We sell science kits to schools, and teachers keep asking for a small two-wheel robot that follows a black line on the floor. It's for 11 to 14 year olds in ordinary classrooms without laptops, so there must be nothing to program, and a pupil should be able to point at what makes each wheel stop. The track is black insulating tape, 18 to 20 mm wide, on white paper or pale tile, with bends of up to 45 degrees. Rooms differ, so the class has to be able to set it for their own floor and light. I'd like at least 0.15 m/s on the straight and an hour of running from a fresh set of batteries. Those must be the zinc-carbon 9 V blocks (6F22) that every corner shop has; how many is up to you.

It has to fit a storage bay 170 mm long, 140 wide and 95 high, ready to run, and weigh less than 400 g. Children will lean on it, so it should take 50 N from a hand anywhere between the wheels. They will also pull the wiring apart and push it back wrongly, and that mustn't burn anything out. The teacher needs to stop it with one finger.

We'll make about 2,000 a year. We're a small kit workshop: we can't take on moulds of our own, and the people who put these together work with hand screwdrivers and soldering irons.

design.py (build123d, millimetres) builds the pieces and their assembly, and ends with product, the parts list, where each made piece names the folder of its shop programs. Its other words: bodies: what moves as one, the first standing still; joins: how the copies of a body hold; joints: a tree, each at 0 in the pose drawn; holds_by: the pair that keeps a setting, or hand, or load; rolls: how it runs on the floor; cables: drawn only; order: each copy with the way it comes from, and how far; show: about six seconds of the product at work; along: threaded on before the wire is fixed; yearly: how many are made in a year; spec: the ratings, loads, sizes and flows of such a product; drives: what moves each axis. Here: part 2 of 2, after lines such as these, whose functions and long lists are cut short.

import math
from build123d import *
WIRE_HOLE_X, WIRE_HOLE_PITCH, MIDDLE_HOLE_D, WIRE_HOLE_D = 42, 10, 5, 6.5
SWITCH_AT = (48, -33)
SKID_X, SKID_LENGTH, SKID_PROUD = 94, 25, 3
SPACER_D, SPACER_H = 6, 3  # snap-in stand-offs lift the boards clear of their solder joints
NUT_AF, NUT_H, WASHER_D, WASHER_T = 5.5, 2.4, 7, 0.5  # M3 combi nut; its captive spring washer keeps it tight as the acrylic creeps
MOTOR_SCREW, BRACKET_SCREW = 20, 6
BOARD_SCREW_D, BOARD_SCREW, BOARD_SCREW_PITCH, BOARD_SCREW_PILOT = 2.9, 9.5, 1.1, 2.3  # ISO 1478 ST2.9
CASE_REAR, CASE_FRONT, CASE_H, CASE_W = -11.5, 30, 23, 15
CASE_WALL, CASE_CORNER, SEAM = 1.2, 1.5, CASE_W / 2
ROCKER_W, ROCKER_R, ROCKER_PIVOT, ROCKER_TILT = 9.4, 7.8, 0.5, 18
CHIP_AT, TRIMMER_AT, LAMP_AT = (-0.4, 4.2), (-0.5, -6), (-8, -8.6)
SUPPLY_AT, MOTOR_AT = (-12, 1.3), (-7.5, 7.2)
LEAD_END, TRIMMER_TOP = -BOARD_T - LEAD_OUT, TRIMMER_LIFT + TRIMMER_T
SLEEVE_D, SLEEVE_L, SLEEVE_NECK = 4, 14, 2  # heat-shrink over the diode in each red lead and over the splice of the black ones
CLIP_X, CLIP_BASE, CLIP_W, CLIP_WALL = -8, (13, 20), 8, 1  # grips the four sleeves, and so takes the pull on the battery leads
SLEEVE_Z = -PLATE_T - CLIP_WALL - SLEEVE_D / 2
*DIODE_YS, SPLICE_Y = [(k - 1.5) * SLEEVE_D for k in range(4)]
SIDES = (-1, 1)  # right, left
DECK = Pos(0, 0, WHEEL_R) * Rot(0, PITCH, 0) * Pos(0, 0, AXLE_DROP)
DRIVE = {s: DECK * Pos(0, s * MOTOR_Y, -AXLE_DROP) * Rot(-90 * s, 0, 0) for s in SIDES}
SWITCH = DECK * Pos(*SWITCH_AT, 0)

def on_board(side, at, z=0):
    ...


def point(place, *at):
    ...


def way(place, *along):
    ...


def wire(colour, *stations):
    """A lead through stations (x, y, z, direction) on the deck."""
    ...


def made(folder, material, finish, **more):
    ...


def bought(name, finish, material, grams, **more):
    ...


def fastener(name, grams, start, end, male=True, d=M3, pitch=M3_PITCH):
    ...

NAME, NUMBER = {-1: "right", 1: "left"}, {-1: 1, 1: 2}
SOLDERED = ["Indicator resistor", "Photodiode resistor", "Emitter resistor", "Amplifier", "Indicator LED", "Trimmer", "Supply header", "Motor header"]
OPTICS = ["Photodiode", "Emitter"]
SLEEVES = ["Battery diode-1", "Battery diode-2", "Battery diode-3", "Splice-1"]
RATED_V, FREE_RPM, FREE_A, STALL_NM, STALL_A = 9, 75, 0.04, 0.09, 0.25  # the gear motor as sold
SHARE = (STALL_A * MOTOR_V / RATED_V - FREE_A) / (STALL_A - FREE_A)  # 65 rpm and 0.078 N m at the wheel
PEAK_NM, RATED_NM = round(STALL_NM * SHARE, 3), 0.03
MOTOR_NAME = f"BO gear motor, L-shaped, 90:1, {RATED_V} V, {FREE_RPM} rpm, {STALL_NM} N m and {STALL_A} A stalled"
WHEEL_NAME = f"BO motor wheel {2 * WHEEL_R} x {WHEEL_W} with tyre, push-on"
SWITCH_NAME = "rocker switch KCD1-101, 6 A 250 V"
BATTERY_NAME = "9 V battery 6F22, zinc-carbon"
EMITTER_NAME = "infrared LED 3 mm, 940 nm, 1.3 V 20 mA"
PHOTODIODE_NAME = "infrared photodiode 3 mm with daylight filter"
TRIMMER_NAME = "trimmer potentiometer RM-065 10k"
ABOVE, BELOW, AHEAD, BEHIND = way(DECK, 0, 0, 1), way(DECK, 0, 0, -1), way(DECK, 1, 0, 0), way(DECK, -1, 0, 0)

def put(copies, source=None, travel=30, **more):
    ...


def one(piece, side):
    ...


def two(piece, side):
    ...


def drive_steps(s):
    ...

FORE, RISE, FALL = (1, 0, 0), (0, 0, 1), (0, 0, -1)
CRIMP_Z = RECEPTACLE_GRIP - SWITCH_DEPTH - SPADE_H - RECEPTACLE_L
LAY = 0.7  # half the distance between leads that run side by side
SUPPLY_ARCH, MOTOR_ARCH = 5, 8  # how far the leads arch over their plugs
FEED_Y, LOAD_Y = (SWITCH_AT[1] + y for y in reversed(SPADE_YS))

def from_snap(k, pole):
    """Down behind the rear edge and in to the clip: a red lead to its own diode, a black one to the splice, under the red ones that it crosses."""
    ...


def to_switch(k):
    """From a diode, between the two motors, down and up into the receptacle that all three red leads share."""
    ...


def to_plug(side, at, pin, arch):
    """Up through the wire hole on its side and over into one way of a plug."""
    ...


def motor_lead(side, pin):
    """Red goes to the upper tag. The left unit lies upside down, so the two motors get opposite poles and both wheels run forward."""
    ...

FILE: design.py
# 9 V rail: three 6F22, 0.5 A at most -> a 1 A Schottky diode in each red lead, so that no battery feeds another and a loose snap is dead
# -> rocker switch (the stop) -> brown leads -> white supply plug of each board. Return: black leads from those plugs -> splice -> the three snaps.
# All leads are 26 AWG (2 A), supply plugs 3 A, motor plugs 2 A.
# Each board raises its motor's voltage over 0.25 s, so that the robot starts at about 1.2 m/s2, little more than
# half of what would lift its nose. Over black a second MOSFET shorts the motor, which stops that wheel within 20 mm.
# Each motor: 0.07 A running and 0.22 A stalled, through a resettable fuse (holds 0.2 A, trips at 0.42 A) and the black motor plug of the board
# on its own side. There are no holding brakes, encoders or fans.
cables = [
    *[wire("red", *from_snap(k, -1)) for k in (-1, 0, 1)],
    *[wire("red", *to_switch(k)) for k in (-1, 0, 1)],
    *[wire("black", *from_snap(k, 1)) for k in (-1, 0, 1)],
    *[wire("black", (CLIP_X + SLEEVE_L / 2, SPLICE_Y + s * LAY, SLEEVE_Z, FORE), (CASE_FRONT - 2, (4 + s) * LAY, SLEEVE_Z, (1, 0, -0.1)),
           (WIRE_HOLE_X - 1, s * 4.5, -10, (0.6, s, 0)), *to_plug(s, SUPPLY_AT, 0, SUPPLY_ARCH)) for s in SIDES],
    *[wire("#8a4a28", (SWITCH_AT[0] - s * LAY, LOAD_Y, CRIMP_Z, FALL), (SWITCH_AT[0] + 4 - s * LAY, LOAD_Y + 6, CRIMP_Z - 5, (0.4, 1, 0.1)),
           (SWITCH_AT[0] + 1, s * WIRE_HOLE_PITCH + 1, -10, (-1, 0.3, 0.6)), *to_plug(s, SUPPLY_AT, 1, SUPPLY_ARCH)) for s in SIDES],
    *[motor_lead(s, pin) for s in SIDES for pin in (0, 1)],
]

product = {
    "name": "Two-wheel line follower robot",
    "yearly": 2000,
    "pieces": {
        "Plate": made("plate", "acrylic", "#d80f1c plastic"),
        "Bracket": made("bracket", "mild steel S235", "zinc steel"),
        "Tail rest": made("tail_rest", "mild steel S235", "zinc steel"),
        "Battery tape": made("battery_tape", "foam", "white foam"),
        "Sensor board": made("sensor_board", "FR4", "#26262c plastic"),
        "Wheel hub": bought(WHEEL_NAME, "#ff7434 plastic", "ABS", 11.5),
        "Tyre": bought(WHEEL_NAME, "#413f47 rubber", "rubber NR", 14),
        "Gear case": bought(MOTOR_NAME, "#ecd018 plastic", "ABS", 5),
        "Gear cover": bought(MOTOR_NAME, "#ecd018 plastic", "ABS", 5.5),
        "Motor can": bought(MOTOR_NAME, "zinc steel", "steel", 16),
        "Motor end cap": bought(MOTOR_NAME, "black plastic", "PA6", 1.5),
        "Motor strap": bought(MOTOR_NAME, "clear", "TPE", 0.7),
        "Output shaft": bought(MOTOR_NAME, "white plastic", "acetal (POM)", 0.7),
        "Battery": bought(BATTERY_NAME, "#3c3440 plastic", "zinc", 30),
        "Battery jacket": bought(BATTERY_NAME, "#0a96f0 paint", "steel", 6),
        "Battery snap": bought("9 V battery snap connector with leads", "#1290f0 plastic", "PVC", 1.5),
        "Switch body": bought(SWITCH_NAME, "#2c2a32 plastic", "PA6", 3),
        "Switch rocker": bought(SWITCH_NAME, "#f83848 plastic", "PC", 0.8),
        "Receptacle": bought("crimp receptacle terminal 4.8 x 0.8", "brass", "brass", 0.4),
        "Supply plug": bought("2-way crimp plug, 2.54 pitch, 3 A, keyed by a peg at way 2", "white plastic", "PA6", 0.3),
        "Motor plug": bought("2-way crimp plug, 2.0 pitch, 2 A, keyed by a peg at way 1", "black plastic", "PA6", 0.3),
        "Battery diode": bought("Schottky diode 1N5819, 40 V 1 A, in line, in a heat-shrink sleeve", "red plastic", "epoxy", 0.5),
        "Splice": bought("heat-shrink solder sleeve splice connector", "black plastic", "tin", 0.3),
        "Cable clip": bought("self-adhesive flat cable clip 13 x 20", "white plastic", "PA6", 0.5),
        "Amplifier": bought("LM358 dual op-amp chip, DIP-8", "#34343a plastic", "epoxy", 0.5),
        "Trimmer": bought(TRIMMER_NAME, "#1070e0 plastic", "PA6", 0.3),
        "Trimmer rotor": bought(TRIMMER_NAME, "white plastic", "PA6", 0.1),
        "Indicator LED": bought("red LED 3 mm, 2 V 20 mA", "#e81828 plastic", "epoxy", 0.1),
        "Emitter": bought(EMITTER_NAME, "clear", "epoxy", 0.05),
        "Emitter lead": bought(EMITTER_NAME, "tin", "steel", 0.04),
        "Photodiode": bought(PHOTODIODE_NAME, "#1c1822 plastic", "epoxy", 0.05),
        "Photodiode lead": bought(PHOTODIODE_NAME, "tin", "steel", 0.04),
        "Indicator resistor": bought("resistor 1k5, 0.25 W", "#7cc4c0 paint", "ceramic", 0.15),
        "Photodiode resistor": bought("resistor 1M, 0.25 W", "#86d0e4 paint", "ceramic", 0.15),
        "Emitter resistor": bought("resistor 560R, 0.25 W", "#e4bca0 paint", "ceramic", 0.15),
        "Supply header": bought("pin header connector 1 x 2, 2.54 pitch, brass pins", "#38383e plastic", "brass", 0.15),
        "Motor header": bought("pin header connector 1 x 2, 2.0 pitch, brass pins", "#38383e plastic", "brass", 0.15),
        "Spacer": bought(f"nylon snap-in screw grommet for ST{BOARD_SCREW_D}, {SPACER_H} mm stand-off, 3 mm panel", "white plastic", "PA6", 0.15),
        "Skid screw": fastener(f"truss head screw M3x{SKID_LENGTH}, class 8.8, cross recess, JIS B 1111", 1.5, 0, -SKID_LENGTH),
        "Skid nut": fastener("combi nut M3 with captive conical washer", 0.5, 0, WASHER_T + NUT_H, male=False),
        "Board screw": fastener(f"truss head tapping screw ST{BOARD_SCREW_D}x{BOARD_SCREW}, cross recess", 0.7, 0, -BOARD_SCREW, d=BOARD_SCREW_D, pitch=-BOARD_SCREW_PITCH),
        "Bracket screw": fastener(f"truss head screw M3x{BRACKET_SCREW}, cross recess, JIS B 1111, with locking patch", 0.6, 0, -BRACKET_SCREW),
        "Motor screw": fastener(f"pan head screw M3x{MOTOR_SCREW}, cross recess, ISO 7045, with locking patch", 1.2, 0, -MOTOR_SCREW),
    },
    "bodies": {
        "chassis": ["Plate-1"],
        **{f"{NAME[s]} wheel": [one("Output shaft", s), one("Wheel hub", s), one("Tyre", s)] for s in SIDES},
        **{f"{NAME[s]} trimmer": [one("Trimmer rotor", s)] for s in SIDES},
        "rocker": ["Switch rocker-1"],
    },
    "joins": [
        *[[one(a, s), one(b, s), "press"] for s in SIDES for a, b in (("Wheel hub", "Output shaft"), ("Supply plug", "Supply header"), ("Motor plug", "Motor header"))],
        *[[one(part, s), one("Sensor board", s), "solder"] for s in SIDES for part in SOLDERED],
        *[[lead, one("Sensor board", s), "solder"] for s in SIDES for part in OPTICS for lead in two(f"{part} lead", s)],
        ["Switch body-1", "Plate-1", "snap"],
        ["Cable clip-1", "Plate-1", "glue"],
        *[[spacer, "Plate-1", "snap"] for s in SIDES for spacer in two("Spacer", s)],
        *[[held, "Cable clip-1", "clamp"] for held in SLEEVES],
        *[[f"Receptacle-{k}", "Switch body-1", "press"] for k in (1, 2)],
        *[[f"Battery tape-{k}", other, "glue"] for k in (1, 2) for other in ("Plate-1", "Battery jacket-1", "Battery jacket-2", "Battery jacket-3")],
        *[[f"Battery snap-{k}", f"Battery-{k}", "press"] for k in (1, 2, 3)],
    ],
    "joints": [
        *[{"name": f"{NAME[s]} wheel", "type": "hinge", "on": "chassis", "moves": f"{NAME[s]} wheel", "at": point(DRIVE[s], 0, 0, SEAM), "axis": [0, 1, 0]} for s in SIDES],
        *[{"name": f"{NAME[s]} trimmer", "type": "hinge", "on": "chassis", "moves": f"{NAME[s]} trimmer", "at": point(on_board(s, TRIMMER_AT), 0, 0, TRIMMER_TOP),
           "axis": ABOVE, "range": [-105, 105], "holds_by": [one("Trimmer", s), one("Trimmer rotor", s)]} for s in SIDES],
        {"name": "switch", "type": "hinge", "on": "chassis", "moves": "rocker", "at": point(SWITCH, 0, 0, ROCKER_PIVOT), "axis": way(DECK, 1, 0, 0),
         "range": [0, 2 * ROCKER_TILT], "holds_by": ["Switch body-1", "Switch rocker-1"]},
    ],
    "drives": [{"joint": f"{NAME[s]} wheel", "by": [one("Gear case", s), one("Output shaft", s)], "rated": RATED_NM, "peak": PEAK_NM,
                "speed": round(6 * FREE_RPM * SHARE)} for s in SIDES],
    "rolls": {"along": [1, 0, 0], "wheels": [[f"{NAME[s]} wheel", one("Tyre", s)] for s in SIDES]},
    "cables": cables,
    "order": [
        *[step for s in SIDES for step in drive_steps(s)],
        {"group": "skid", "steps": [put(["Skid screw-1"]), put(["Skid nut-1"], ABOVE)]},
        put(["Plate-1"]),
        put(["Switch body-1", "Switch rocker-1"], ABOVE),
        *[step for s in SIDES for step in (put([f"@{NAME[s]} drive"], BELOW), put(two("Bracket screw", s), ABOVE))],
        put(["@skid"], BELOW), put(["Skid nut-2"], ABOVE),
        *[step for s in SIDES for step in (put(two("Spacer", s), ABOVE), put([f"@{NAME[s]} sensor"], ABOVE), put(two("Board screw", s), ABOVE))],
        *[put([one("Wheel hub", s), one("Tyre", s)], [0, s, 0]) for s in SIDES],
        put(["Battery tape-1", "Battery tape-2"], ABOVE),
        *[put([f"Battery-{k}", f"Battery jacket-{k}"], ABOVE) for k in (2, 1, 3)],
        put(["Cable clip-1"], BELOW), *[put([held], BEHIND, 15) for held in SLEEVES], put(["Receptacle-1", "Receptacle-2"], BELOW),
        put([one(f"{use} plug", s) for s in SIDES for use in ("Supply", "Motor")], ABOVE),
        put([f"Battery snap-{k}" for k in (1, 2, 3)], BEHIND),
    ],
    "show": [
        {"move": {"switch": 2 * ROCKER_TILT}, "seconds": 0.5},
        {"move": {"right trimmer": 40, "left trimmer": 40}, "seconds": 0.7},
        {"light": True, "seconds": 0.3},
        {"move": {"roll": 240}, "seconds": 1.5},
        {"move": {"roll": 340}, "seconds": 0.8},
        {"move": {"roll": 600}, "seconds": 1.6},
        {"light": False, "seconds": 0.2},
        {"move": {"switch": 0}, "seconds": 0.4},
    ],
    "spec": {"size": [157, 127, 82], "grams": 335, "volts": 9, "watts": 3, "run_hours": 1},
}
